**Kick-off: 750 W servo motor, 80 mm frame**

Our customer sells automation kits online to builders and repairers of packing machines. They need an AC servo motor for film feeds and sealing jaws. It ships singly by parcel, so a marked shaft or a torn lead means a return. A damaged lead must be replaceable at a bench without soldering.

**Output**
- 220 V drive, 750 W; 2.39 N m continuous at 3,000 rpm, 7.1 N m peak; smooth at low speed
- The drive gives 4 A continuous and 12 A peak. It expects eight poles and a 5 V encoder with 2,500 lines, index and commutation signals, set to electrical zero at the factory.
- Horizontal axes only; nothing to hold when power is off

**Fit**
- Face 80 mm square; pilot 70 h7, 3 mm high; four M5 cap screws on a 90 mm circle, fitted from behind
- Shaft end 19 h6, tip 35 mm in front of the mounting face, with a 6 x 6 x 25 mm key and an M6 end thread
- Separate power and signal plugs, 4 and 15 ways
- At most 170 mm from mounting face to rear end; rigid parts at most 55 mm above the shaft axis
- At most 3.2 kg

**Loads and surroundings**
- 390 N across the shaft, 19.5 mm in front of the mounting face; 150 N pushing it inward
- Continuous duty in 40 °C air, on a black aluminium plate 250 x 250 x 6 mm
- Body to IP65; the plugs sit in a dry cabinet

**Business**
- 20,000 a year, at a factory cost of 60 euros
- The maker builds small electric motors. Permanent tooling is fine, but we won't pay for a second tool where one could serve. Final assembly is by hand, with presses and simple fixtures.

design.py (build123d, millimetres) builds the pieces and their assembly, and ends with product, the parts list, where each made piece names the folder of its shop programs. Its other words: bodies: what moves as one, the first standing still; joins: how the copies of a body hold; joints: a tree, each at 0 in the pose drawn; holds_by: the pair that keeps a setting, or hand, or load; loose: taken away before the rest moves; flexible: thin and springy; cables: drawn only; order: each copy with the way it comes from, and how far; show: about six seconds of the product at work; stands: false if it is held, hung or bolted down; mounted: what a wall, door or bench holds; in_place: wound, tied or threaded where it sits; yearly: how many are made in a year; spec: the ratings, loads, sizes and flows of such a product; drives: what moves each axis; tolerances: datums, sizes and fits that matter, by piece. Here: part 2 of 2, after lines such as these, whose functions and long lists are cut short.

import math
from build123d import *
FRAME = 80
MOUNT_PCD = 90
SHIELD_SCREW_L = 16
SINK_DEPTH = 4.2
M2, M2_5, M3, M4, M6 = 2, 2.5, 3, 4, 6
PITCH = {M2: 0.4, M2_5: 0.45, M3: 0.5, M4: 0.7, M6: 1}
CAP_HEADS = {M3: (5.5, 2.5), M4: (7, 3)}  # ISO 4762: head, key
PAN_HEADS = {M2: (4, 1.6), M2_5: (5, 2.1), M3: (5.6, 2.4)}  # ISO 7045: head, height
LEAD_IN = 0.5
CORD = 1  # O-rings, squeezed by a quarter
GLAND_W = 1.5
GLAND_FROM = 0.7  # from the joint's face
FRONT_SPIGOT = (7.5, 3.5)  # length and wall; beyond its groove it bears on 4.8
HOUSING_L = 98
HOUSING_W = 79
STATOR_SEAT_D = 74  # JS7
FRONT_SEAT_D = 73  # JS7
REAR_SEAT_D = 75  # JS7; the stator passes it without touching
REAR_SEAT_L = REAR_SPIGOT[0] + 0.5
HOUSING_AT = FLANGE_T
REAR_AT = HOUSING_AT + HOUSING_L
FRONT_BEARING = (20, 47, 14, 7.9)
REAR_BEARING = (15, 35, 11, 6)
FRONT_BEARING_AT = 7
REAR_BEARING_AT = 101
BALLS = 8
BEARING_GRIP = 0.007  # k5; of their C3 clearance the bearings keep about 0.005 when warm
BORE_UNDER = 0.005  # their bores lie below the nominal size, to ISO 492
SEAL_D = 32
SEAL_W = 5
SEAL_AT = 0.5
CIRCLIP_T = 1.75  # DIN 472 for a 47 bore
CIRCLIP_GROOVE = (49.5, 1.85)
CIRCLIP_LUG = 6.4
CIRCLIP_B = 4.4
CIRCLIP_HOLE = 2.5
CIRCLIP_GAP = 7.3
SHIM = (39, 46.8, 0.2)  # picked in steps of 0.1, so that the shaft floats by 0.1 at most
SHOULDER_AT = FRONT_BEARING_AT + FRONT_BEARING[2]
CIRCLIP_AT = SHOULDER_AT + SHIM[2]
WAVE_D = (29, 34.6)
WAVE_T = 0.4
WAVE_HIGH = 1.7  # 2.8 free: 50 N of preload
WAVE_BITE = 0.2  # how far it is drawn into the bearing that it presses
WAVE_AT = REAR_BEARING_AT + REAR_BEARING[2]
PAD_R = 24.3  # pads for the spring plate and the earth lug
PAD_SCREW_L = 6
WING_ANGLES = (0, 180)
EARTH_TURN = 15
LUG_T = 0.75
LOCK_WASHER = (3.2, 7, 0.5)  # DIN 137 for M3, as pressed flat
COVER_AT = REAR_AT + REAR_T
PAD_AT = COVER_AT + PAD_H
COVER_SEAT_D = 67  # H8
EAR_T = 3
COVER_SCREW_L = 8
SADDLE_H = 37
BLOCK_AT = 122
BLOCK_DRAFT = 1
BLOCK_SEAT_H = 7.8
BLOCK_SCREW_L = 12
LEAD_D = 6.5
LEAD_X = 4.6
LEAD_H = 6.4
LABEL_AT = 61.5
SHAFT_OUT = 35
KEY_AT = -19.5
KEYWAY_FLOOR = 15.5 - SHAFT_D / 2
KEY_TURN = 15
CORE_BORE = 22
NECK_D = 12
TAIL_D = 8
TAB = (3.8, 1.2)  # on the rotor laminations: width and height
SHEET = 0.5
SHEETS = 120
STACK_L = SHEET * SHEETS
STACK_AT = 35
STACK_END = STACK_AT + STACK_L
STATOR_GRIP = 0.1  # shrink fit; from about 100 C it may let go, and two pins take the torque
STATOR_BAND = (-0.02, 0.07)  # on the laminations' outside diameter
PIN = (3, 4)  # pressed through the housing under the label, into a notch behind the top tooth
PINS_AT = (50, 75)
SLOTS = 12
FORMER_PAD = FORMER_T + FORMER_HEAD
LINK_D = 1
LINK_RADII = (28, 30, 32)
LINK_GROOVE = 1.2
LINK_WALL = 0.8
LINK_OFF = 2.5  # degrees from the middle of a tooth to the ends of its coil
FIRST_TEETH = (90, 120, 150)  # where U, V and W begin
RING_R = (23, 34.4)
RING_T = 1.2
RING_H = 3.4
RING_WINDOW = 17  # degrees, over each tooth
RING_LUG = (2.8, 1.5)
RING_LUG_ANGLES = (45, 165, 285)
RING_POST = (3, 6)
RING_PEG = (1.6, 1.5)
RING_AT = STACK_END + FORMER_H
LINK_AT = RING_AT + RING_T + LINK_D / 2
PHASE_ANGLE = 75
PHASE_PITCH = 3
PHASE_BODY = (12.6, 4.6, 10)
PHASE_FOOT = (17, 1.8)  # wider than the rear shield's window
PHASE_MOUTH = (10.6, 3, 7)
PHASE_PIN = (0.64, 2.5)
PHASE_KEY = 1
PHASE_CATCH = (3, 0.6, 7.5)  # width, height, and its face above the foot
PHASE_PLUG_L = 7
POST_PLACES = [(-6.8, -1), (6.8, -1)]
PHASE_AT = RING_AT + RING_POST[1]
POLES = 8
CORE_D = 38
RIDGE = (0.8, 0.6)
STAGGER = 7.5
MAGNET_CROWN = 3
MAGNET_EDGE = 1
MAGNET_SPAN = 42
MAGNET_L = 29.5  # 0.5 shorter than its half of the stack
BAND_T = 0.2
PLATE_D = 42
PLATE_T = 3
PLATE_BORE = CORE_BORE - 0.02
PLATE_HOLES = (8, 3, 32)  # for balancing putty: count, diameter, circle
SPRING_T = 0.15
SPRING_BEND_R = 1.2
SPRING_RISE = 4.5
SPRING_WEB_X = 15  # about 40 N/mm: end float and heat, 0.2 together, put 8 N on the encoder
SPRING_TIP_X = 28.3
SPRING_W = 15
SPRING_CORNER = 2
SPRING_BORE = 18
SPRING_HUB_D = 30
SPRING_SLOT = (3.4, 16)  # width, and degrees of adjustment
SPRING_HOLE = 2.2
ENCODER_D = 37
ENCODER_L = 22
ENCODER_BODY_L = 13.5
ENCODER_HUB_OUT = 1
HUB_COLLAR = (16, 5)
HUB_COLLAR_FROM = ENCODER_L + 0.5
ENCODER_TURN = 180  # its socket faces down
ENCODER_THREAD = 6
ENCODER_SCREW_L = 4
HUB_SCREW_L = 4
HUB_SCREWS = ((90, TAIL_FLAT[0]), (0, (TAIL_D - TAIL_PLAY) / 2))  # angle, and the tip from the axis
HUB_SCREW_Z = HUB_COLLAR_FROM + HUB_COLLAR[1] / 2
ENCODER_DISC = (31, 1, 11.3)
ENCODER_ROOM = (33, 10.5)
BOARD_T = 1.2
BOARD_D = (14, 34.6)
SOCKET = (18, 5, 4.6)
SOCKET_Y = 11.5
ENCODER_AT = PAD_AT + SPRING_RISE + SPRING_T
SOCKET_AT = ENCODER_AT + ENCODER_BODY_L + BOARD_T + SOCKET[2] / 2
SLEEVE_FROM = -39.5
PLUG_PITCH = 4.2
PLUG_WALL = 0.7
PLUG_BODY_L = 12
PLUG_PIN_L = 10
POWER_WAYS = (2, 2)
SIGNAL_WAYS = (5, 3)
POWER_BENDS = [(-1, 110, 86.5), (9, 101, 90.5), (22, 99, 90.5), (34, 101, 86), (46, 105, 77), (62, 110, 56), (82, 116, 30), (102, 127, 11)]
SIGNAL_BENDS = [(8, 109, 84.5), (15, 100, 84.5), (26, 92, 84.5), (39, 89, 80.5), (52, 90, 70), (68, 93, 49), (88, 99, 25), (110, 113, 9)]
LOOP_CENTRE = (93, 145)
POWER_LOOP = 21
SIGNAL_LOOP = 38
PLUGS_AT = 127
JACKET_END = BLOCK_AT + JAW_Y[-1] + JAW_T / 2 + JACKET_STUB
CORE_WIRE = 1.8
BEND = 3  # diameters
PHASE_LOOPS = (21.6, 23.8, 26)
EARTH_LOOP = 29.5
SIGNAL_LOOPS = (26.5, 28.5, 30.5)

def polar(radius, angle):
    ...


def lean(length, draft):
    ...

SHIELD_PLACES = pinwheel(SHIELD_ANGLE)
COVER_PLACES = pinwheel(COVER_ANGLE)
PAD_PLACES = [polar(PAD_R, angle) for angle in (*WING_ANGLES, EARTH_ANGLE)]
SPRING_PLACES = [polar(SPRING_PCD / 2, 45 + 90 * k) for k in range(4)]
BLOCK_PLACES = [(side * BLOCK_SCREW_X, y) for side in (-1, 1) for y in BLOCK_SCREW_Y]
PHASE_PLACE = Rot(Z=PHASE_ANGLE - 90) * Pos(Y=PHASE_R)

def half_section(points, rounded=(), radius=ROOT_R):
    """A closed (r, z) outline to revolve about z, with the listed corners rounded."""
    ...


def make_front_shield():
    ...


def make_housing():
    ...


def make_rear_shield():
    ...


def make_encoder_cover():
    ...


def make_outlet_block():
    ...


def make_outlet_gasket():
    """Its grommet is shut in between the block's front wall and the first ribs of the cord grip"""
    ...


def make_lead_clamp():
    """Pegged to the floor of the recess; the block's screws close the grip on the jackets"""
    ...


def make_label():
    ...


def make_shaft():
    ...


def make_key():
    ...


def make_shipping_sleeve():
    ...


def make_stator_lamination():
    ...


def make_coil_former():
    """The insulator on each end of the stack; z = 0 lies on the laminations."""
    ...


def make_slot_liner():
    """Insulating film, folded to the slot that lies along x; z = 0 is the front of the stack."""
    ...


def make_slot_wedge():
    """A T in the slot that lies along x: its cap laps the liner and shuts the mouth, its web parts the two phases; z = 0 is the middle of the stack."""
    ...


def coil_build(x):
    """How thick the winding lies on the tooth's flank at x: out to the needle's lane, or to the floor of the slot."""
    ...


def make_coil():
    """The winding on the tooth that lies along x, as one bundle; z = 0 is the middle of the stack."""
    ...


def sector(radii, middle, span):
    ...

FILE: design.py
def make_link_ring():
    """z = 0 lies on the wall of the rear former."""
    walls = [radius + side * (LINK_GROOVE + LINK_WALL) / 2 for radius, side in [(LINK_RADII[0], -1), *[(radius, 1) for radius in LINK_RADII]]]
    with BuildPart() as links:
        with BuildSketch():
            Circle(RING_R[1])
            Circle(RING_R[0], mode=Mode.SUBTRACT)
            for radius in LINK_RADII:
                with PolarLocations(0, SLOTS):
                    add(sector((radius - LINK_GROOVE / 2, radius + LINK_GROOVE / 2), 0, RING_WINDOW), mode=Mode.SUBTRACT)
        extrude(amount=RING_T)
        with BuildSketch(Plane.XY.offset(RING_T)):  # open beside the socket, where the three tails cross to its pins
            for radius in walls:
                add(sector((radius - LINK_WALL / 2, radius + LINK_WALL / 2), PHASE_ANGLE + 186, 332))
        extrude(amount=RING_H - RING_T)
        with BuildSketch(Plane.XY.offset(RING_T)):
            with Locations(*[PHASE_PLACE * Pos(at) for at in POST_PLACES]):
                Circle(RING_POST[0] / 2)
        extrude(amount=RING_POST[1] - RING_T, taper=BLOCK_DRAFT)
        with BuildSketch(Plane.XY.offset(RING_POST[1])):
            with Locations(*[PHASE_PLACE * Pos(at) for at in POST_PLACES]):
                Circle(RING_PEG[0] / 2)
        extrude(amount=RING_PEG[1])
        with BuildSketch():
            with Locations(*[Rot(Z=angle) * Pos(RING_R[1] - 0.1, 0) for angle in RING_LUG_ANGLES]):
                Rectangle(RING_T, RING_LUG[0], align=(Align.MAX, Align.CENTER))
        extrude(amount=-RING_LUG[1], taper=BLOCK_DRAFT)
    return links.part


def phase_mouth(play):
    """The socket's mouth, keyed by one cut corner."""
    with BuildSketch() as mouth:
        Rectangle(PHASE_MOUTH[0] - play, PHASE_MOUTH[1] - play)
        chamfer(mouth.vertices().sort_by(Axis((0, 0, 0), (1, 1, 0)))[0], PHASE_KEY)
    return mouth.sketch


def make_phase_socket():
    """z = 0 stands on the link ring's posts; the winding's tails are soldered to the three pins under it."""
    width, depth, height = PHASE_BODY
    with BuildPart() as socket:
        Box(*PHASE_BODY, align=(Align.CENTER, Align.CENTER, Align.MIN))
        with BuildSketch():
            Rectangle(PHASE_FOOT[0], depth)
        extrude(amount=PHASE_FOOT[1])
        with BuildSketch(Plane.XY.offset(height)):
            add(phase_mouth(0))
        extrude(amount=-PHASE_MOUTH[2], mode=Mode.SUBTRACT)
        with BuildSketch():
            with GridLocations(PHASE_PITCH, 0, 3, 1):
                Rectangle(PHASE_PIN[0], PHASE_PIN[0])
        extrude(amount=-PHASE_PIN[1])
        with BuildSketch():
            with Locations(*POST_PLACES):
                Circle((RING_PEG[0] - 0.04) / 2)
        extrude(amount=PHASE_FOOT[1], mode=Mode.SUBTRACT)
        with BuildSketch(Plane.YZ):
            Polygon((depth / 2, PHASE_CATCH[2]), (depth / 2 + PHASE_CATCH[1], PHASE_CATCH[2]), (depth / 2, height), align=None)
        extrude(amount=PHASE_CATCH[0] / 2, both=True)
    return socket.part


def make_phase_plug():
    """On the cores of the power lead; it shares the socket's origin, and its latch hooks under the socket's catch."""
    face, catch, top = PHASE_BODY[1] / 2, PHASE_CATCH[2] - 0.1, PHASE_BODY[2]
    under, end = face + PHASE_CATCH[1] + 0.1, top + PHASE_PLUG_L
    with BuildPart() as plug:
        with BuildSketch(Plane.XY.offset(top)):
            Rectangle(*PHASE_BODY[:2])
        extrude(amount=PHASE_PLUG_L)
        with BuildSketch(Plane.XY.offset(top)):
            add(phase_mouth(0.1))
        extrude(amount=0.2 - PHASE_MOUTH[2])
        with BuildSketch(Plane.YZ):
            Polygon((face, end), (face, end - 1.5), (under, end - 1.5), (under, catch), (face + 0.1, catch), (under, catch - 1.2), (under + 0.8, catch - 1.2), (under + 0.8, end), align=None)
        extrude(amount=PHASE_CATCH[0] / 2, both=True)
    return plug.part


def make_stator_pin():
    with BuildPart() as pin:
        Cylinder(PIN[0] / 2, PIN[1], align=(Align.CENTER, Align.CENTER, Align.MIN))
        chamfer(pin.edges().filter_by(GeomType.CIRCLE), PIN[0] / 10)
    return pin.part


def make_rotor_lamination():
    """Its ridges lie half the stagger off its tab, so the second row is the same sheet turned over."""
    with BuildPart() as lamination:
        with BuildSketch():
            Circle(CORE_D / 2)
            with PolarLocations(CORE_D / 2, POLES, (STAGGER + 360 / POLES) / 2):
                Rectangle(2 * RIDGE[1], RIDGE[0])
            Circle(CORE_BORE / 2, mode=Mode.SUBTRACT)
            with Locations((0, CORE_BORE / 2)):
                Rectangle(TAB[0], 2 * TAB[1])
        extrude(amount=SHEET)
    return lamination.part


def make_magnet():
    core, half = CORE_D / 2, MAGNET_SPAN / 2
    with BuildPart() as magnet:
        with BuildSketch():
            with BuildLine():
                ThreePointArc(polar(core, half), (core, 0), polar(core, -half))
                ThreePointArc(polar(core + MAGNET_EDGE, -half), (core + MAGNET_CROWN, 0), polar(core + MAGNET_EDGE, half))
                for angle in (half, -half):
                    Line(polar(core, angle), polar(core + MAGNET_EDGE, angle))
            make_face()
        extrude(amount=MAGNET_L)
    return magnet.part


def make_rotor_band():
    with BuildPart() as band:
        with BuildSketch():
            Circle(CORE_D / 2 + MAGNET_CROWN + BAND_T)
            Circle(CORE_D / 2 + MAGNET_CROWN, mode=Mode.SUBTRACT)
        extrude(amount=STACK_L)
    return band.part


def make_balancing_plate():
    with BuildPart() as plate:
        with BuildSketch():
            Circle(PLATE_D / 2)
            with PolarLocations(PLATE_HOLES[2] / 2, PLATE_HOLES[0]):
                Circle(PLATE_HOLES[1] / 2, mode=Mode.SUBTRACT)
        extrude(amount=PLATE_T)
        with Locations((0, 0, PLATE_T)):
            CounterSinkHole(PLATE_BORE / 2, CORE_BORE / 2 + LEAD_IN, counter_sink_angle=90)
    return plate.part


def make_spring_plate():
    """z = 0 is the underside of its two feet."""
    with BuildPart() as plate:
        with BuildSketch(Plane.XZ):
            with BuildLine():
                side = [(SPRING_TIP_X, SPRING_T / 2), (SPRING_WEB_X, SPRING_T / 2), (SPRING_WEB_X, SPRING_RISE + SPRING_T / 2)]
                FilletPolyline(*side, *[(-x, z) for x, z in side[::-1]], radius=SPRING_BEND_R + SPRING_T / 2)
            trace(line_width=SPRING_T)
        extrude(amount=SPRING_HUB_D / 2, both=True)
        with BuildSketch():
            RectangleRounded(2 * SPRING_TIP_X, SPRING_W, SPRING_CORNER)
            Circle(SPRING_HUB_D / 2)
            Circle(SPRING_BORE / 2, mode=Mode.SUBTRACT)
            with Locations(*SPRING_PLACES):
                Circle(SPRING_HOLE / 2, mode=Mode.SUBTRACT)
            for angle in WING_ANGLES:
                SlotArc(CenterArc((0, 0), PAD_R, angle - SPRING_SLOT[1] / 2, SPRING_SLOT[1]), SPRING_SLOT[0], mode=Mode.SUBTRACT)
        extrude(amount=SPRING_RISE + SPRING_T, mode=Mode.INTERSECT)
    return plate.part


def ring(bore, outside, length, z=0):
    with BuildPart() as part:
        with BuildSketch(Plane.XY.offset(z)):
            Circle(outside / 2)
            Circle(bore / 2, mode=Mode.SUBTRACT)
        extrude(amount=length)
    return part.part


def make_encoder_body():
    """The encoder's pieces share one origin: z = 0 is the face that the spring plate is screwed to."""
    with BuildPart() as body:
        add(ring(NECK_D + 0.1, ENCODER_D, ENCODER_BODY_L))
        with Locations((0, 0, ENCODER_BODY_L)):
            Hole(ENCODER_ROOM[0] / 2, ENCODER_BODY_L - ENCODER_ROOM[1])
        with Locations(*SPRING_PLACES):
            Hole(M2 / 2, ENCODER_THREAD)
    return body.part


def make_encoder_hub():
    """Hollow right through; two set screws in its collar lock it wherever it stands on the shaft."""
    with BuildPart() as hub:
        add(ring(TAIL_D, NECK_D, ENCODER_HUB_OUT + HUB_COLLAR_FROM, -ENCODER_HUB_OUT))
        add(ring(TAIL_D, *HUB_COLLAR, HUB_COLLAR_FROM))
        for angle, _ in HUB_SCREWS:
            with Locations(Plane((0, 0, HUB_SCREW_Z), z_dir=polar(1, angle))):
                Cylinder(M3 / 2, HUB_COLLAR[0], align=(Align.CENTER, Align.CENTER, Align.MIN), mode=Mode.SUBTRACT)
    return hub.part


def make_encoder_disc():
    return ring(NECK_D, *ENCODER_DISC)


def make_encoder_board():
    """Ring board: the light receiver faces the disc; line drivers and the socket stand behind."""
    top = ENCODER_BODY_L + BOARD_T
    with BuildPart() as board:
        add(ring(*BOARD_D, BOARD_T, ENCODER_BODY_L))
        with Locations((0, -12.5, ENCODER_BODY_L - 0.4)):
            Box(6, 5, 0.8)
        with Locations((0, 0, top + 0.6)):
            with PolarLocations(11.8, 3, 200, 210):
                Box(4.4, 7, 1.2)
        with Locations((0, SOCKET_Y, top + SOCKET[2] / 2)):
            Box(*SOCKET)
            with Locations((0, 1, 0)):
                Box(SOCKET[0] - 1.6, SOCKET[1], SOCKET[2] - 1.6, mode=Mode.SUBTRACT)
    return board.part


def make_encoder_cap():
    with BuildPart() as cap:
        add(ring(NECK_D + 1, ENCODER_D, ENCODER_L - ENCODER_BODY_L, ENCODER_BODY_L))
        with Locations((0, 0, ENCODER_BODY_L)):
            Cylinder(BOARD_D[1] / 2 + 0.1, 2 * (ENCODER_L - ENCODER_BODY_L - 1), mode=Mode.SUBTRACT)
            with Locations((0, ENCODER_D / 2, 0)):
                Box(SOCKET[0] + 1, 2 * SOCKET[1], 2 * (ENCODER_L - ENCODER_BODY_L - 1), mode=Mode.SUBTRACT)
    return cap.part


def make_encoder_plug():
    """z = 0 is its tip, on the floor of the socket."""
    with BuildPart() as plug:
        with BuildSketch():
            Rectangle(SOCKET[0] - 1.6, SOCKET[2] - 1.6)
        extrude(amount=SOCKET[1] - 1)
        with BuildSketch(Plane.XY.offset(SOCKET[1] - 1)):
            Rectangle(SOCKET[0], SOCKET[2] - 0.6)
        extrude(amount=5)
    return plug.part


def make_lead_plug(ways):
    """A latching crimp housing that lies on its side; the lead enters at y = 0, the contacts point to +y."""
    width, height = (count * PLUG_PITCH + 2 * PLUG_WALL for count in ways)
    with BuildPart() as plug:
        Box(width, PLUG_BODY_L, height, align=(Align.CENTER, Align.MIN, Align.MIN))
        with BuildSketch(Plane.XZ.offset(-PLUG_BODY_L)):
            with Locations((0, height / 2)):
                with GridLocations(PLUG_PITCH, PLUG_PITCH, *ways):
                    RectangleRounded(3.6, 3.6, 0.8)
                    Circle(1, mode=Mode.SUBTRACT)
        extrude(amount=-PLUG_PIN_L)
        with BuildSketch(Plane.YZ):
            Polygon(*[(y, height + z) for y, z in [(7, 0), (9, 0), (9, 1.5), (17, 1.5), (17, 0.6), (19.5, 2.6), (2, 3.4), (2, 2.2), (7, 1.8)]], align=None)
        extrude(amount=2, both=True)
    return plug.part


def make_inner_ring(bearing):
    """The ring that turns, with its balls."""
    bore, outside, width, ball = bearing
    pitch = (bore + outside) / 2
    with BuildPart() as inner:
        add(ring(bore - BORE_UNDER, pitch - 0.6 * ball, width))
        chamfer(inner.edges().filter_by(GeomType.CIRCLE).group_by(SortBy.RADIUS)[0], LEAD_IN)
        with Locations((0, 0, width / 2)):
            with PolarLocations(pitch / 2, BALLS):
                Sphere(ball / 2, rotation=(0, 90, 0))
    return inner.part


def make_outer_ring(bearing):
    """The ring that stands, with its raceway and two shields, which do not rub."""
    bore, outside, width, ball = bearing
    pitch = (bore + outside) / 2
    with BuildPart() as outer:
        add(ring(pitch + 0.6 * ball, outside, width))
        chamfer(outer.edges().filter_by(GeomType.CIRCLE).group_by(SortBy.RADIUS)[-1], LEAD_IN)
        with Locations((0, 0, width / 2)):
            Torus(pitch / 2, ball / 2 + 0.02, mode=Mode.SUBTRACT)
        for z in (LEAD_IN, width - LEAD_IN - 1):
            add(ring(pitch - 0.6 * ball + 0.2, pitch + ball, 1, z))
    return outer.part


def make_shaft_seal():
    """Its dust lip lies at z = 0, outward, with grease between it and the main lip; both are drawn as they sit on the shaft."""
    r, h = FRONT_BEARING[0] / 2, (SEAL_D - FRONT_BEARING[0]) / 2
    case = [(0.93, 0), (1, 0.1), (1, 0.9), (0.93, 1), (0.76, 1), (0.72, 0.95), (0.72, 0.28)]
    lip = [(0.3, 0.28), (0.25, 0.42), (0.3, 0.56), (0.4, 0.62), (0.4, 0.8), (0.3, 0.95), (0.23, 0.95), (0, 0.72), (0.205, 0.28), (0.21, 0.22), (0, 0.12), (0, 0.06), (0.22, 0.02), (0.22, 0)]
    with BuildPart() as seal:
        revolve(half_section([(r + a * h, b * SEAL_W) for a, b in case] + [(r + a * SEAL_W, b * SEAL_W) for a, b in lip]), Axis.Z)
    return seal.part


def make_circlip():
    outer = CIRCLIP_GROOVE[0] / 2
    reach, across = outer - CIRCLIP_LUG + CIRCLIP_HOLE, CIRCLIP_GAP / 2 + CIRCLIP_HOLE
    turn = math.asin(across / reach)
    with BuildPart() as clip:
        with BuildSketch() as flat:
            Circle(outer + CIRCLIP_B)
            with Locations((0, -0.2 * CIRCLIP_B)):
                Circle(outer - 0.8 * CIRCLIP_B, mode=Mode.SUBTRACT)
            with Locations(Rot(Z=math.degrees(turn))):
                with Locations((-CIRCLIP_GAP / 4, -outer)):
                    Rectangle(2 * CIRCLIP_HOLE + CIRCLIP_GAP / 2, 2 * CIRCLIP_LUG)
            mirror(about=Plane.YZ)
            Circle(outer, mode=Mode.INTERSECT)
            Rectangle(CIRCLIP_GAP, 2 * outer, align=(Align.CENTER, Align.MAX), mode=Mode.SUBTRACT)
            fillet(flat.vertices(), 0.2 * CIRCLIP_B)
            with Locations(*[(side * across, -reach * math.cos(turn)) for side in (-1, 1)]):
                Circle(CIRCLIP_HOLE / 2, mode=Mode.SUBTRACT)
        extrude(amount=CIRCLIP_T)
    return clip.part


def make_wave_washer():
    wave = (WAVE_HIGH + WAVE_BITE - WAVE_T) / 2
    rims = [Edge.make_spline([(*polar(d / 2, a), wave + wave * math.cos(math.radians(3 * a))) for a in range(0, 360, 10)], periodic=True) for d in WAVE_D]
    with BuildPart() as washer:
        extrude(Face.make_surface_from_curves(*rims), amount=WAVE_T, dir=(0, 0, 1))
    return washer.part


def make_o_ring(bore):
    with BuildPart() as o_ring:
        Torus((bore + CORD) / 2, CORD / 2)
    return o_ring.part


def make_earth_lug():
    """Crimp ring terminal for M3; the wire leaves along x."""
    with BuildPart() as lug:
        with BuildSketch():
            Circle(5.7 / 2)
            Rectangle(5, 2.8, align=(Align.MIN, Align.CENTER))
            Circle(3.2 / 2, mode=Mode.SUBTRACT)
        extrude(amount=LUG_T)
        with BuildSketch(Plane.YZ.offset(4.4)):
            with Locations((0, 3.3 / 2)):
                Circle(3.3 / 2)
                Circle(1.8 / 2, mode=Mode.SUBTRACT)
        extrude(amount=4.8)
    return lug.part


def make_lock_washer():
    return ring(*LOCK_WASHER)


def make_bearing_shim():
    return ring(*SHIM)


def make_set_screw(d, length):
    with BuildPart() as screw:
        Cylinder(d / 2, length, align=(Align.CENTER, Align.CENTER, Align.MAX))
        chamfer(screw.edges().group_by(Axis.Z)[0], d / 8)
        with BuildSketch():
            RegularPolygon(d / 4, 6, major_radius=False)
        extrude(amount=-d / 2, mode=Mode.SUBTRACT)
    return screw.part


def make_cap_screw(d, length):
    head, key = CAP_HEADS[d]
    with BuildPart() as screw:
        Cylinder(head / 2, d, align=(Align.CENTER, Align.CENTER, Align.MIN))
        chamfer(screw.edges().group_by(Axis.Z)[-1], d / 10)
        Cylinder(d / 2, length, align=(Align.CENTER, Align.CENTER, Align.MAX))
        chamfer(screw.edges().group_by(Axis.Z)[0], d / 8)
        with BuildSketch(Plane.XY.offset(d)):
            RegularPolygon(key / 2, 6, major_radius=False)
        extrude(amount=-d / 2, mode=Mode.SUBTRACT)
    return screw.part


def make_pan_screw(d, length):
    head, high = PAN_HEADS[d]
    with BuildPart() as screw:
        Cylinder(head / 2, high, align=(Align.CENTER, Align.CENTER, Align.MIN))
        fillet(screw.edges().group_by(Axis.Z)[-1], high / 2)
        Cylinder(d / 2, length, align=(Align.CENTER, Align.CENTER, Align.MAX))
        chamfer(screw.edges().group_by(Axis.Z)[0], d / 8)
        with BuildSketch(Plane.XY.offset(high)):
            Rectangle(d, d / 4)
            Rectangle(d / 4, d)
        extrude(amount=-high / 2, mode=Mode.SUBTRACT)
    return screw.part


MOTOR = Plane((0, 0, FRAME / 2), x_dir=(-1, 0, 0), z_dir=(0, 1, 0)).location
ROTOR = MOTOR * Rot(Z=-KEY_TURN)
OUTLET = Pos(0, BLOCK_AT, FRAME / 2 + SADDLE_H)
FACING_FRONT = Rot(Y=180)
GLAND_MIDDLE = GLAND_FROM + GLAND_W / 2
O_RING_BORES = (FRONT_SEAT_D - 2 * CORD, REAR_SEAT_D - 2 * CORD, COVER_SEAT_D - 2 * CORD)
ENCODER_PLACE = MOTOR * Pos(Z=ENCODER_AT) * Rot(Z=ENCODER_TURN)
PHASE_SOCKET = MOTOR * Pos(Z=PHASE_AT) * PHASE_PLACE
EARTH_LUG = MOTOR * Pos(*PAD_PLACES[2], PAD_AT) * Rot(Z=EARTH_TURN)
POWER_PLUG, SIGNAL_PLUG = (Pos(LOOP_CENTRE[0] - radius, PLUGS_AT) * Rot(Z=180) for radius in (POWER_LOOP, SIGNAL_LOOP))

if __name__ == "__main__":
    stator_lamination, rotor_lamination, former, liner, wedge = make_stator_lamination(), make_rotor_lamination(), make_coil_former(), make_slot_liner(), make_slot_wedge()
    coil, magnet, plate, pin, hub_screw = make_coil(), make_magnet(), make_balancing_plate(), make_stator_pin(), make_set_screw(M3, HUB_SCREW_L)
    shield_screw, cover_screw = make_cap_screw(M4, SHIELD_SCREW_L), make_cap_screw(M3, COVER_SCREW_L)
    block_screw, pad_screw, encoder_screw = make_pan_screw(M2_5, BLOCK_SCREW_L), make_pan_screw(M3, PAD_SCREW_L), make_pan_screw(M2, ENCODER_SCREW_L)
    teeth = [MOTOR * Rot(Z=360 / SLOTS * k) for k in range(SLOTS)]
    slots = [tooth * Rot(Z=180 / SLOTS) for tooth in teeth]
    assembly = Compound(children=[
        MOTOR * make_front_shield(),  # Front shield-1
        MOTOR * Pos(Z=HOUSING_AT) * make_housing(),  # Housing-1
        MOTOR * Pos(Z=REAR_AT) * make_rear_shield(),  # Rear shield-1
        MOTOR * Pos(Z=COVER_AT) * make_encoder_cover(),  # Encoder cover-1
        *[MOTOR * Pos(x, y, SINK_DEPTH) * FACING_FRONT * shield_screw for x, y in SHIELD_PLACES],  # Shield screw
        *[MOTOR * Pos(x, y, COVER_AT - SINK_DEPTH) * shield_screw for x, y in SHIELD_PLACES],  # Shield screw
        *[MOTOR * Pos(x, y, COVER_AT + EAR_T) * cover_screw for x, y in COVER_PLACES],  # Cover screw
        MOTOR * Pos(Z=HOUSING_AT + GLAND_MIDDLE) * make_o_ring(O_RING_BORES[0]),  # Front O-ring-1
        MOTOR * Pos(Z=REAR_AT - GLAND_MIDDLE) * make_o_ring(O_RING_BORES[1]),  # Rear O-ring-1
        MOTOR * Pos(Z=COVER_AT + GLAND_MIDDLE) * make_o_ring(O_RING_BORES[2]),  # Cover O-ring-1
        Pos(0, LABEL_AT, (FRAME + HOUSING_W) / 2) * make_label(),  # Label-1
        *[MOTOR * Pos(Z=STACK_AT + SHEET * k) * stator_lamination for k in range(SHEETS)],  # Stator lamination
        MOTOR * Pos(Z=STACK_AT) * FACING_FRONT * former,  # Coil former-1
        MOTOR * Pos(Z=STACK_END) * former,  # Coil former-2
        *[slot * Pos(Z=STACK_AT) * liner for slot in slots],  # Slot liner
        *[slot * Pos(Z=STACK_AT + STACK_L / 2) * wedge for slot in slots],  # Slot wedge
        *[tooth * Pos(Z=STACK_AT + STACK_L / 2) * coil for tooth in teeth],  # Coil
        MOTOR * Pos(Z=RING_AT) * make_link_ring(),  # Link ring-1
        PHASE_SOCKET * make_phase_socket(),  # Phase socket-1
        PHASE_SOCKET * make_phase_plug(),  # Phase plug-1
        *[Pos(0, at, (FRAME + HOUSING_W) / 2 - PIN[1]) * pin for at in PINS_AT],  # Stator pin
        ROTOR * make_shaft(),  # Shaft-1
        ROTOR * Pos(0, KEYWAY_FLOOR, KEY_AT) * Plane.ZX.location * make_key(),  # Key-1
        ROTOR * Pos(Z=SLEEVE_FROM) * make_shipping_sleeve(),  # Shipping sleeve-1
        *[ROTOR * Pos(Z=z) * FACING_FRONT * plate for z in (STACK_AT, STACK_END + PLATE_T)],  # Balancing plate
        *[ROTOR * Pos(Z=STACK_AT + SHEET * k) * rotor_lamination for k in range(SHEETS // 2)],  # Rotor lamination
        *[ROTOR * Pos(Z=STACK_AT + SHEET * (k + 1)) * FACING_FRONT * rotor_lamination for k in range(SHEETS // 2, SHEETS)],  # Rotor lamination
        *[ROTOR * Pos(Z=STACK_AT + (row + 0.5) * STACK_L / 2 - MAGNET_L / 2) * Rot(Z=360 / POLES * k + STAGGER * (0.5 - row)) * magnet for row in (0, 1) for k in range(POLES)],  # Magnet
        ROTOR * Pos(Z=STACK_AT) * make_rotor_band(),  # Rotor band-1
        MOTOR * Pos(Z=FRONT_BEARING_AT) * make_inner_ring(FRONT_BEARING),  # Front bearing inner ring-1
        MOTOR * Pos(Z=FRONT_BEARING_AT) * make_outer_ring(FRONT_BEARING),  # Front bearing outer ring-1
        MOTOR * Pos(Z=REAR_BEARING_AT) * make_inner_ring(REAR_BEARING),  # Rear bearing inner ring-1
        MOTOR * Pos(Z=REAR_BEARING_AT) * make_outer_ring(REAR_BEARING),  # Rear bearing outer ring-1
        MOTOR * Pos(Z=SHOULDER_AT) * make_bearing_shim(),  # Bearing shim-1
        MOTOR * Pos(Z=CIRCLIP_AT) * make_circlip(),  # Circlip-1
        MOTOR * Pos(Z=WAVE_AT - WAVE_BITE) * make_wave_washer(),  # Wave washer-1
        MOTOR * Pos(Z=SEAL_AT) * make_shaft_seal(),  # Shaft seal-1
        ENCODER_PLACE * make_encoder_body(),  # Encoder body-1
        ROTOR * Pos(Z=ENCODER_AT) * make_encoder_hub(),  # Encoder hub-1
        ENCODER_PLACE * make_encoder_disc(),  # Encoder disc-1
        ENCODER_PLACE * make_encoder_board(),  # Encoder board-1
        ENCODER_PLACE * make_encoder_cap(),  # Encoder cap-1
        ENCODER_PLACE * Pos(0, SOCKET_Y - SOCKET[1] / 2 + 1, SOCKET_AT - ENCODER_AT) * Rot(X=-90) * make_encoder_plug(),  # Encoder plug-1
        *[ROTOR * Rot(Z=angle) * Pos(tip + HUB_SCREW_L, 0, ENCODER_AT + HUB_SCREW_Z) * Rot(Y=90) * hub_screw for angle, tip in HUB_SCREWS],  # Hub screw
        MOTOR * Pos(Z=PAD_AT) * make_spring_plate(),  # Spring plate-1
        *[MOTOR * Pos(x, y, PAD_AT + SPRING_RISE) * FACING_FRONT * encoder_screw for x, y in SPRING_PLACES],  # Encoder screw
        *[MOTOR * Pos(x, y, PAD_AT + SPRING_T) * pad_screw for x, y in PAD_PLACES[:2]],  # Wing screw
        EARTH_LUG * make_earth_lug(),  # Earth lug-1
        EARTH_LUG * Pos(Z=LUG_T) * make_lock_washer(),  # Earth washer-1
        EARTH_LUG * Pos(Z=LUG_T + LOCK_WASHER[2]) * pad_screw,  # Earth screw-1
        OUTLET * make_outlet_gasket(),  # Outlet gasket-1
        OUTLET * make_outlet_block(),  # Outlet block-1
        OUTLET * make_lead_clamp(),  # Lead clamp-1
        *[OUTLET * Pos(x, y, BLOCK_SEAT_H) * block_screw for x, y in BLOCK_PLACES],  # Block screw
        POWER_PLUG * make_lead_plug(POWER_WAYS),  # Power plug-1
        SIGNAL_PLUG * make_lead_plug(SIGNAL_WAYS),  # Signal plug-1
    ])


def copies(name, count):
    return [f"{name}-{k + 1}" for k in range(count)]


def wire(d, finish, corners):
    """A wire through corners that are given as seen from behind, each rounded to its least bend radius."""
    points = [(MOTOR * Pos(corner)).position for corner in corners]
    ways = [(b - a).normalized() for a, b in zip(points, points[1:])]
    through = [(points[0], ways[0])]
    for at, come, go in zip(points[1:], ways, ways[1:]):
        back = lean(BEND * d, come.get_angle(go) / 2)
        through += [(at - come * back, come), (at + go * back, go)]
    through.append((points[-1], ways[-1]))
    kept = [point for point, after in zip(through, through[1:]) if (after[0] - point[0]).length > 0.2] + through[-1:]
    return {"d": d, "finish": finish, "through": [["frame", list(at), list(way)] for at, way in kept]}


def round_about(radius, start, end, z, step=15):
    steps = max(round(abs(end - start) / step), 1)
    return [(*polar(radius, start + (end - start) * k / steps), z) for k in range(steps + 1)]


def coil_end(radius, angle):
    return (*polar(radius, angle), STACK_END + FORMER_PAD + coil_build(radius))


def coil_link(radius, first, last, star=False):
    """A sleeved wire from the finish of one coil to the start of another, or at the star point to its finish, in a groove of the link ring."""
    start, end = first + LINK_OFF, last + (LINK_OFF if star else -LINK_OFF)
    return wire(LINK_D, "cream plastic", [coil_end(radius, start), *round_about(radius, start, end, LINK_AT, 9), coil_end(radius, end)])


def winding_tail(k):
    """From the start of a phase, along its groove, to its pin under the socket."""
    radius, start = LINK_RADII[k], FIRST_TEETH[k] - LINK_OFF
    along = round_about(radius, start, FIRST_TEETH[0], LINK_AT, 9) if k else [(*polar(radius, start), LINK_AT)]
    pin = Pos(Z=PHASE_AT - PHASE_PIN[1] / 2) * PHASE_PLACE * Pos((k - 1) * PHASE_PITCH, 0)
    return wire(LINK_D, "cream plastic", [coil_end(radius, start), *along, pin.position])


def through_saddle(x, foot):
    """A core from the end of its jacket, down through the window to a height over the axis."""
    top, z = SADDLE_H + LEAD_H, JACKET_END + BEND * CORE_WIRE
    return [(math.copysign(LEAD_X, x) / 2 + x / 2, top, JACKET_END), (x, top, z), (x, foot, z)]


def phase_core(k, finish):
    """From the power lead, in a loop beside the encoder, to the contact that meets its phase's pin; W lies innermost."""
    lane = 2 - k
    radius, x, back = PHASE_LOOPS[lane], 1 + lane * CORE_WIRE, PHASE_AT + PHASE_BODY[2] + PHASE_PLUG_L
    way_in, out = through_saddle(x, radius), back + (BEND + lane) * CORE_WIRE
    contact = (PHASE_PLACE * Pos((k - 1) * PHASE_PITCH, 0)).position
    return wire(CORE_WIRE, finish, [*way_in, *round_about(radius, 45, -15, out + 2 * BEND * CORE_WIRE, 30), *round_about(radius, -15, 45, out, 30), contact + (0, 0, out), contact + (0, 0, back)])


def earth_core():
    way_in, lug = through_saddle(1 + 3 * CORE_WIRE, EARTH_LOOP - 1), Pos(*PAD_PLACES[2], PAD_AT) * Rot(Z=EARTH_TURN)
    return wire(CORE_WIRE, "green plastic", [*way_in, *round_about(EARTH_LOOP, 50, -10, way_in[-1][2], 20), (*polar(EARTH_LOOP - 1, -30), PAD_AT + 13),
                                             *[(lug * Pos(x, 0, 1.65)).position for x in (16, 6)]])


def signal_cores(k):
    """A third of the signal lead's cores, round the other side of the encoder to its plug."""
    radius, x = SIGNAL_LOOPS[k], (k - 1) * SOCKET[0] / 6
    return wire(CORE_WIRE, "grey plastic", [*through_saddle((1 - k) * CORE_WIRE - LEAD_X, radius - 1.5), *round_about(radius, 130, 230, SOCKET_AT, 20),
                                            (x, -radius - 3, SOCKET_AT), (x, -SOCKET_Y - SOCKET[1] / 2 - 5, SOCKET_AT)])


def outer_lead(side, bends, radius, ways):
    """A jacketed lead from the cord grip, over the body, and round a loop on the floor to its plug."""
    height, middle = FRAME / 2 + SADDLE_H + LEAD_H, (ways[1] * PLUG_PITCH + 2 * PLUG_WALL) / 2
    start = [(Vector(side * LEAD_X, y, height), Vector(FRONT)) for y in (JACKET_END, BLOCK_AT)]
    loop = [(Vector(*LOOP_CENTRE, LEAD_D / 2) + Vector(polar(radius, angle)), Vector(polar(1, angle + 90))) for angle in (15, 60, 105, 150)]
    points = [start[-1][0], *map(Vector, bends), loop[0][0]]
    over = [(b, (b - a).normalized() + (c - b).normalized()) for a, b, c in zip(points, points[1:], points[2:])]
    end = [(Vector(LOOP_CENTRE[0] - radius, PLUGS_AT, middle), Vector(FRONT))]
    return {"d": LEAD_D, "finish": "black rubber", "through": [["frame", list(at), list(way.normalized())] for at, way in start + over + loop + end]}


STATOR_SHEETS, ROTOR_SHEETS = copies("Stator lamination", SHEETS), copies("Rotor lamination", SHEETS)
LINERS, WEDGES, COILS, MAGNETS = copies("Slot liner", SLOTS), copies("Slot wedge", SLOTS), copies("Coil", SLOTS), copies("Magnet", 2 * POLES)
ENCODER = ("hollow-shaft optical encoder 37 x 28.5, through bore 8 with two set screws, 2500 lines with index and 8-pole UVW tracks, "
           "their zero within 3 degrees of where the first set screw stands opposite the socket, line driver, 5 V 150 mA, to 120 C")
LOCKED = [("Hub screw", 2, "Encoder hub-1"), ("Shield screw", 8, "Housing-1"), ("Cover screw", 4, "Rear shield-1"), ("Wing screw", 2, "Rear shield-1"),
          ("Block screw", 4, "Encoder cover-1"), ("Encoder screw", 4, "Encoder body-1")]
FRONT, BACK, UP, DOWN = [0, -1, 0], [0, 1, 0], [0, 0, 1], [0, 0, -1]
KEY_WAY = [-math.sin(math.radians(KEY_TURN)), 0, math.cos(math.radians(KEY_TURN))]


def outward(angle):
    x, y = polar(1, angle)
    return [-x, 0, y]


def thread(d, start, end):
    return {"male": False, "d": d, "pitch": PITCH[d], "from": list(start), "to": list(end)}


product = {
    "name": "AC servo motor, 80 mm frame, 750 W",
    "yearly": 20000,

    "pieces": {
        # The front shield is painted black wherever it is left as cast, the pilot's face too; only its turned faces are bright
        "Front shield": {"folder": "front_shield", "material": "aluminium A380", "finish": "aluminium", "inside": "black paint"},
        "Housing": {"folder": "housing", "material": "aluminium 6063-T6", "finish": "black anodised"},
        "Rear shield": {"folder": "rear_shield", "material": "aluminium A380", "finish": "black paint"},
        "Encoder cover": {"folder": "encoder_cover", "material": "aluminium A380", "finish": "black paint"},
        "Outlet block": {"folder": "outlet_block", "material": "PA6-GF30 V0", "finish": "black plastic"},
        "Outlet gasket": {"folder": "outlet_gasket", "material": "rubber NBR", "finish": "black rubber"},
        "Lead clamp": {"folder": "lead_clamp", "material": "PA6-GF30 V0", "finish": "black plastic"},
        "Label": {"folder": "label", "material": "PET", "finish": "white plastic"},
        "Stator lamination": {"folder": "stator_lamination", "material": "electrical steel M400-50A", "finish": "grey steel"},
        "Coil former": {"folder": "coil_former", "material": "PPS-GF40 V0", "finish": "cream plastic"},
        "Link ring": {"folder": "link_ring", "material": "PPS-GF40 V0", "finish": "cream plastic"},
        "Slot liner": {"folder": "slot_liner", "material": "PET-aramid laminate", "finish": "white plastic"},
        "Slot wedge": {"folder": "slot_wedge", "material": "PPS-GF40 V0", "finish": "white plastic"},
        "Shaft": {"folder": "shaft", "material": "steel C45", "finish": "bright steel"},
        "Rotor lamination": {"folder": "rotor_lamination", "material": "electrical steel M400-50A", "finish": "grey steel"},
        "Balancing plate": {"folder": "balancing_plate", "material": "brass C260", "finish": "brass"},
        "Spring plate": {"folder": "spring_plate", "material": "stainless spring steel 301", "finish": "stainless steel"},
        # The sleeve is a thin cap that stretches over the shaft; it is translucent
        "Shipping sleeve": {"folder": "shipping_sleeve", "material": "LDPE", "finish": "#e4e4ea plastic", "flexible": True},
        "Coil": {"bought": "enamelled copper winding wire 0.63 mm, grade 2, class H, 7.9 m (50 turns, 0.44 ohm, 3.1 A, 9.6 A peak)", "material": "copper", "finish": "copper", "grams": 22},
        "Magnet": {"bought": "sintered NdFeB arc magnet N42SH, 29.5 x 14.3 x 3, nickel plated", "material": "NdFeB", "finish": "nickel", "grams": 7.8},
        "Rotor band": {"bought": "glass fibre banding tape 0.2 mm, epoxy prepreg", "material": "glass fibre", "finish": "#c9c29a plastic", "grams": 3.3},
        "Key": {"bought": "parallel key DIN6885 A 6 x 6 x 25, steel C45", "material": "steel C45", "finish": "bright steel", "grams": 6.7},
        "Front bearing inner ring": {"bought": "deep-groove ball bearing 6204-2Z C3, 20 x 47 x 14, polyurea grease to 150 C", "material": "bearing steel 100Cr6", "finish": "bright steel", "grams": 48},
        "Front bearing outer ring": {"bought": "deep-groove ball bearing 6204-2Z C3, 20 x 47 x 14, polyurea grease to 150 C", "material": "bearing steel 100Cr6", "finish": "bright steel", "grams": 58},
        "Rear bearing inner ring": {"bought": "deep-groove ball bearing 6202-2Z C3, 15 x 35 x 11, polyurea grease to 150 C", "material": "bearing steel 100Cr6", "finish": "bright steel", "grams": 20},
        "Rear bearing outer ring": {"bought": "deep-groove ball bearing 6202-2Z C3, 15 x 35 x 11, polyurea grease to 150 C", "material": "bearing steel 100Cr6", "finish": "bright steel", "grams": 25},
        "Bearing shim": {"bought": "shim ring 39 x 46.8 x 0.2, steel, for a 47 bore", "material": "spring steel", "finish": "bright steel", "grams": 0.8},
        "Stator pin": {"bought": f"ISO2338 {PIN[0]}x{PIN[1]}"},
        "Circlip": {"bought": "bore circlip DIN 472 47 x 1.75, groove 49.5 x 1.85", "material": "spring steel", "finish": "blackened spring steel", "grams": 6.5},
        "Wave washer": {"bought": "wave spring washer for bearing 6202, 34.6 x 29 x 0.4, 2.8 free, 50 N at 1.7", "material": "spring steel", "finish": "bright steel", "grams": 0.9, "flexible": True},
        "Shaft seal": {"bought": "rotary shaft seal 20 x 32 x 5, type AS, FKM, packed with grease between its two lips", "material": "rubber FKM", "finish": "black rubber", "grams": 6},
        "Front O-ring": {"bought": f"ORING {O_RING_BORES[0]:g}x{CORD}"},
        "Rear O-ring": {"bought": f"ORING {O_RING_BORES[1]:g}x{CORD}"},
        "Cover O-ring": {"bought": f"ORING {O_RING_BORES[2]:g}x{CORD}"},
        "Encoder body": {"bought": ENCODER, "material": "aluminium", "finish": "aluminium", "grams": 31,
                         "threads": [thread(M2, (x, y, 0), (x, y, ENCODER_THREAD)) for x, y in SPRING_PLACES]},
        "Encoder hub": {"bought": ENCODER, "material": "stainless steel", "finish": "stainless steel", "grams": 17,
                        "threads": [thread(M3, (*polar(HUB_COLLAR[0] / 2, angle), HUB_SCREW_Z), (*polar(TAIL_D / 2, angle), HUB_SCREW_Z)) for angle, _ in HUB_SCREWS]},
        "Encoder disc": {"bought": ENCODER, "material": "glass", "finish": "clear", "grams": 1.6},
        "Encoder board": {"bought": ENCODER, "material": "FR4", "finish": "green plastic", "grams": 3.4},
        "Encoder cap": {"bought": ENCODER, "material": "PBT", "finish": "black plastic", "grams": 2},
        "Encoder plug": {"bought": "keyed crimp plug, 15 ways at 1 mm, 50 V 1 A", "material": "PA66", "finish": "white plastic", "grams": 0.6},
        "Phase socket": {"bought": "keyed socket with solder pins, 3 ways at 3 mm, 600 V 12 A, 150 C", "material": "PPS", "finish": "black plastic", "grams": 1},
        "Phase plug": {"bought": "keyed latching crimp plug, 3 ways at 3 mm, 600 V 12 A, 150 C", "material": "PA66", "finish": "black plastic", "grams": 1},
        "Power plug": {"bought": "latching crimp plug, 4 ways at 4.2 mm, 600 V 13 A", "material": "PA66", "finish": "white plastic", "grams": 3},
        "Signal plug": {"bought": "latching crimp plug, 15 ways at 4.2 mm, 600 V 9 A", "material": "PA66", "finish": "white plastic", "grams": 9},
        "Earth lug": {"bought": "crimp ring terminal M3, bare, 0.5-1.5 mm2", "material": "copper, tinned", "finish": "tin", "grams": 0.4},
        "Shield screw": {"bought": f"ISO4762 M4x{SHIELD_SCREW_L}", "finish": "zinc steel"},
        "Cover screw": {"bought": f"ISO4762 M3x{COVER_SCREW_L}", "finish": "zinc steel"},
        "Hub screw": {"bought": f"ISO4026 M3x{HUB_SCREW_L}"},
        "Block screw": {"bought": f"ISO7045 M2.5x{BLOCK_SCREW_L}", "finish": "zinc steel"},
        "Wing screw": {"bought": f"ISO7045 M3x{PAD_SCREW_L}"},
        "Earth screw": {"bought": f"ISO7045 M3x{PAD_SCREW_L}"},
        "Earth washer": {"bought": "DIN137 M3"},
        "Encoder screw": {"bought": f"ISO7045 M2x{ENCODER_SCREW_L}"},
    },
    "bodies": {
        "frame": ["Front shield-1"],
        "rotor": ["Shaft-1", "Key-1", *copies("Balancing plate", 2), *ROTOR_SHEETS, *MAGNETS, "Rotor band-1", "Front bearing inner ring-1",
                  "Rear bearing inner ring-1", "Encoder hub-1", "Encoder disc-1", *copies("Hub screw", 2)],
        "sleeve": ["Shipping sleeve-1"],
    },
    "joins": [
        *[[a, b, "glue"] for sheets in (STATOR_SHEETS, ROTOR_SHEETS) for a, b in zip(sheets, sheets[1:])],  # bonding varnish
        *[[sheet, "Housing-1", "press"] for sheet in STATOR_SHEETS],  # shrunk in, with the housing at 170 C
        *[[pin, "Housing-1", "press"] for pin in copies("Stator pin", 2)],
        *[[sheet, "Shaft-1", "press"] for sheet in ROTOR_SHEETS + copies("Balancing plate", 2)],  # wet with retaining compound for 175 C, which fills a bore that is punched large
        *[[coil, former, "tie"] for coil in COILS for former in copies("Coil former", 2)],
        *[[liner, coil, "glue"] for liner, coil in zip(LINERS, COILS)],  # impregnating varnish
        *[[wedge, liner, "glue"] for wedge, liner in zip(WEDGES, LINERS)],
        ["Link ring-1", "Coil former-2", "glue"],
        ["Phase socket-1", "Link ring-1", "press"],
        ["Phase plug-1", "Phase socket-1", "snap"],
        *[[magnet, ROTOR_SHEETS[SHEETS // 4 + SHEETS // 2 * (k // POLES)], "glue"] for k, magnet in enumerate(MAGNETS)],
        ["Balancing plate-1", ROTOR_SHEETS[0], "glue"],  # the magnets' epoxy
        ["Balancing plate-2", ROTOR_SHEETS[-1], "glue"],
        # Medium thread locker, which a key or driver undoes; the threads carry the load
        *[[screw, piece, "glue"] for name, count, piece in LOCKED for screw in copies(name, count)],
        *[["Rotor band-1", magnet, "tie"] for magnet in MAGNETS],
        ["Key-1", "Shaft-1", "press"],  # h9 in N9, drawn at the nominal size
        ["Front bearing inner ring-1", "Shaft-1", "press"],
        ["Rear bearing inner ring-1", "Shaft-1", "press"],
        ["Shaft seal-1", "Front shield-1", "press"],  # its rubber case is 0.2 larger than drawn
        ["Circlip-1", "Front shield-1", "snap"],
        ["Encoder plug-1", "Encoder board-1", "press"],  # plugged in, with a friction lock
        ["Label-1", "Housing-1", "glue"],
    ],
    "joints": [
        {"name": "shaft", "type": "hinge", "on": "frame", "moves": "rotor", "at": [0, 0, FRAME / 2], "axis": FRONT},
        {"name": "sleeve", "type": "slide", "on": "rotor", "moves": "sleeve", "at": [0, -SHAFT_OUT, FRAME / 2], "axis": FRONT, "range": [0, 45], "loose": True,
         "holds_by": ["Shipping sleeve-1", "Shaft-1"]},
    ],
    # All twelve coils drive all sixteen magnets
    "drives": [{"joint": "shaft", "by": ["Coil-1", "Magnet-1"], "rated": 2.39, "peak": 7.1, "speed": 3000 * 6, "brake": False}],
    # Winding: 54.5 V at 1000 rpm and 3.5 ohm between lines, 0.9 N m/A cold and 0.82 hot. The drive sets the current; the coils never lie straight across the mains.
    # Supply, all from the separate drive, which holds the fuses and the overload trip, takes the stop button and cuts the three phases:
    # - U, V, W: 220 V AC from a 310 V bus, 3.1 A rated and 9.6 A peak, by the red, yellow and blue cores of the 4 x 0.75 mm2 power lead,
    #   the phase plug and its socket to coils 4, 5 and 6.
    #   Four coils in series make a phase; the last coils, 1, 2 and 3, are linked as the star point. Links and tails are varnished into the link ring.
    # - Earth: the fourth core of the power lead, to its own screw in the rear shield; bare seats and threads carry it on to housing, stator and cover.
    # - 5 V DC, 150 mA for the encoder, and its A, B, Z, U, V, W pairs: by the 14-core shielded signal lead. There is no brake or fan.
    # Both leads have cores and jackets of cross-linked polyolefin, rated 125 C.
    "cables": [
        outer_lead(-1, POWER_BENDS, POWER_LOOP, POWER_WAYS),
        outer_lead(1, SIGNAL_BENDS, SIGNAL_LOOP, SIGNAL_WAYS),
        *[phase_core(k, finish) for k, finish in enumerate(("red plastic", "yellow plastic", "blue plastic"))],
        earth_core(),
        *[signal_cores(k) for k in range(3)],
        *[winding_tail(k) for k in range(3)],
        *[coil_link(radius, first + 90 * k, first + 90 * (k + 1)) for radius, first in zip(LINK_RADII, FIRST_TEETH) for k in range(3)],
        *[coil_link(radius, first - 90, first - 60, star=True) for radius, first in zip(LINK_RADII, FIRST_TEETH[:2])],
    ],
    "order": [
        # Both stacks are bonded in a fixture first, and the rotor's is pressed on as one
        {"group": "stator", "steps": [
            {"put": [STATOR_SHEETS[0]]},
            *[{"put": [sheet], "from": BACK, "travel": 5} for sheet in STATOR_SHEETS[1:]],
            {"put": ["Coil former-1"], "from": FRONT, "travel": 10},
            {"put": LINERS, "from": BACK, "travel": 70},
            {"put": ["Coil former-2"], "from": BACK, "travel": 10},
            {"put": COILS, "in_place": "wound"},
            {"put": WEDGES, "from": BACK, "travel": 80},
            {"put": ["Link ring-1"], "from": BACK, "travel": 10},
            {"put": ["Phase socket-1"], "from": BACK, "travel": 10}]},
        {"group": "rotor", "steps": [
            {"put": ["Shaft-1"]},
            *[{"put": [piece], "from": BACK, "travel": 105} for piece in ("Balancing plate-1", *ROTOR_SHEETS, "Balancing plate-2")],
            *[{"put": [magnet], "from": outward(360 / POLES * k + STAGGER * (0.5 - k // POLES) - KEY_TURN), "travel": 10} for k, magnet in enumerate(MAGNETS)],
            {"put": ["Rotor band-1"], "in_place": "wound"},
            {"put": ["Rear bearing inner ring-1", "Rear bearing outer ring-1"], "from": BACK, "travel": 35}]},
        {"group": "front end", "steps": [
            {"put": ["Front shield-1"]},
            {"put": ["Front bearing inner ring-1", "Front bearing outer ring-1"], "from": BACK, "travel": 25},
            {"put": ["Bearing shim-1"], "from": BACK, "travel": 10},
            {"put": ["Circlip-1"], "from": BACK, "travel": 10},
            {"put": ["Front O-ring-1"], "from": BACK, "travel": 20},
            {"put": ["@rotor"], "from": BACK, "travel": 65}]},  # a tube through the seal's bore backs the inner ring
        {"group": "rear end", "steps": [
            {"put": ["Rear shield-1"]},
            {"put": ["Rear O-ring-1"], "from": FRONT, "travel": 10},
            {"put": ["Cover O-ring-1"], "from": BACK, "travel": 10},
            {"put": ["Wave washer-1"], "from": FRONT, "travel": 20}]},
        {"group": "encoder", "steps": [
            {"put": ["Encoder body-1", "Encoder hub-1", "Encoder disc-1", "Encoder board-1", "Encoder cap-1"]},
            {"put": ["Spring plate-1"], "from": FRONT, "travel": 15},
            {"put": copies("Encoder screw", 4), "from": FRONT, "travel": 15}]},
        # The leads are drawn through block and gasket, given their plugs and lug, and tested as one harness
        {"group": "outlet", "steps": [
            {"put": ["Outlet block-1"]},
            {"put": ["Outlet gasket-1"], "from": DOWN, "travel": 15}]},
        {"put": ["Housing-1"]},
        {"put": ["@stator"], "from": BACK, "travel": 90},  # a fixture holds its notch under the holes of the pins
        {"put": copies("Stator pin", 2), "from": UP, "travel": 10},
        {"put": ["@rear end"], "from": BACK, "travel": 25},
        {"put": copies("Shield screw", 8)[4:], "from": BACK, "travel": 25},
        {"put": ["@front end"], "from": FRONT, "travel": 135},
        {"put": copies("Shield screw", 8)[:4], "from": FRONT, "travel": 25},
        {"put": ["Shaft seal-1"], "from": FRONT, "travel": 45},
        # The harness's inner ends are passed through the cover's window, and made fast while the cover stands off
        {"put": ["Earth lug-1"], "from": BACK, "travel": 20},
        {"put": ["Earth washer-1"], "from": BACK, "travel": 20},
        {"put": ["Earth screw-1"], "from": BACK, "travel": 20},
        {"put": ["@encoder"], "from": BACK, "travel": 35},
        {"put": copies("Wing screw", 2), "from": BACK, "travel": 35},
        *[{"put": [screw], "from": outward(angle - KEY_TURN), "travel": 10} for screw, (angle, _) in zip(copies("Hub screw", 2), HUB_SCREWS)],
        {"put": ["Phase plug-1"], "from": BACK, "travel": 15},
        {"put": ["Encoder plug-1"], "from": DOWN, "travel": 15},
        {"put": ["Encoder cover-1"], "from": BACK, "travel": 40},
        {"put": copies("Cover screw", 4), "from": BACK, "travel": 50},
        {"put": ["Lead clamp-1"], "from": UP, "travel": 10},
        {"put": ["@outlet"], "from": UP, "travel": 15},
        {"put": copies("Block screw", 4), "from": UP, "travel": 20},
        {"put": ["Power plug-1", "Signal plug-1"], "from": UP, "travel": 25},  # they come with the harness
        {"put": ["Label-1"], "from": UP, "travel": 5},
        {"put": ["Key-1"], "from": KEY_WAY, "travel": 10},
        {"put": ["Shipping sleeve-1"], "from": FRONT, "travel": 40},
    ],
    "show": [
        {"move": {"sleeve": 45}, "seconds": 1},
        {"move": {"shaft": 90}, "seconds": 0.6},
        {"move": {"shaft": 180}, "seconds": 0.6},
        {"move": {"shaft": -180}, "seconds": 1},
        {"move": {"shaft": 1080}, "seconds": 2.8, "steady": True},
    ],
    # The stator's shrink fit, and the bearings' k5 seats, which are drawn at the middle of their band
    "tolerances": {
        "Housing": {"features": [{"at": [0, 0, z], "d": d, "size": "JS7"} for d, z in
                                 ((FRONT_SEAT_D, FRONT_SPIGOT[0] / 2), (STATOR_SEAT_D, STACK_END - HOUSING_AT), (REAR_SEAT_D, HOUSING_L - REAR_SEAT_L / 2))]},
        "Stator lamination": {"features": [{"at": [(STATOR_SEAT_D + STATOR_GRIP) / 2, 0, SHEET / 2], "size": STATOR_BAND}]},
        "Shaft": {"features": [{"at": [(bore + BEARING_GRIP) / 2, 0, at + width / 2], "size": "js5"}
                               for (bore, _, width, _), at in ((FRONT_BEARING, FRONT_BEARING_AT), (REAR_BEARING, REAR_BEARING_AT))]},
    },
    "stands": False,
    "mounted": ["Front shield-1"],
    "spec": {
        "grams": 3050, "volts": 220, "watts": 750, "ip": 65,
        "mates": [["Front shield-1", f"PCD {MOUNT_PCD}"], ["Shaft-1", "M6"]],
        "loads": [{"joint": "shaft", "newton_metres": 7.1},
                  {"on": "Shaft-1", "newtons": 390, "way": [0, 0, -1], "at": [0, KEY_AT, FRAME / 2]},
                  {"on": "Shaft-1", "newtons": 150, "way": BACK, "at": [0, -SHAFT_OUT, FRAME / 2]}],
    },
}
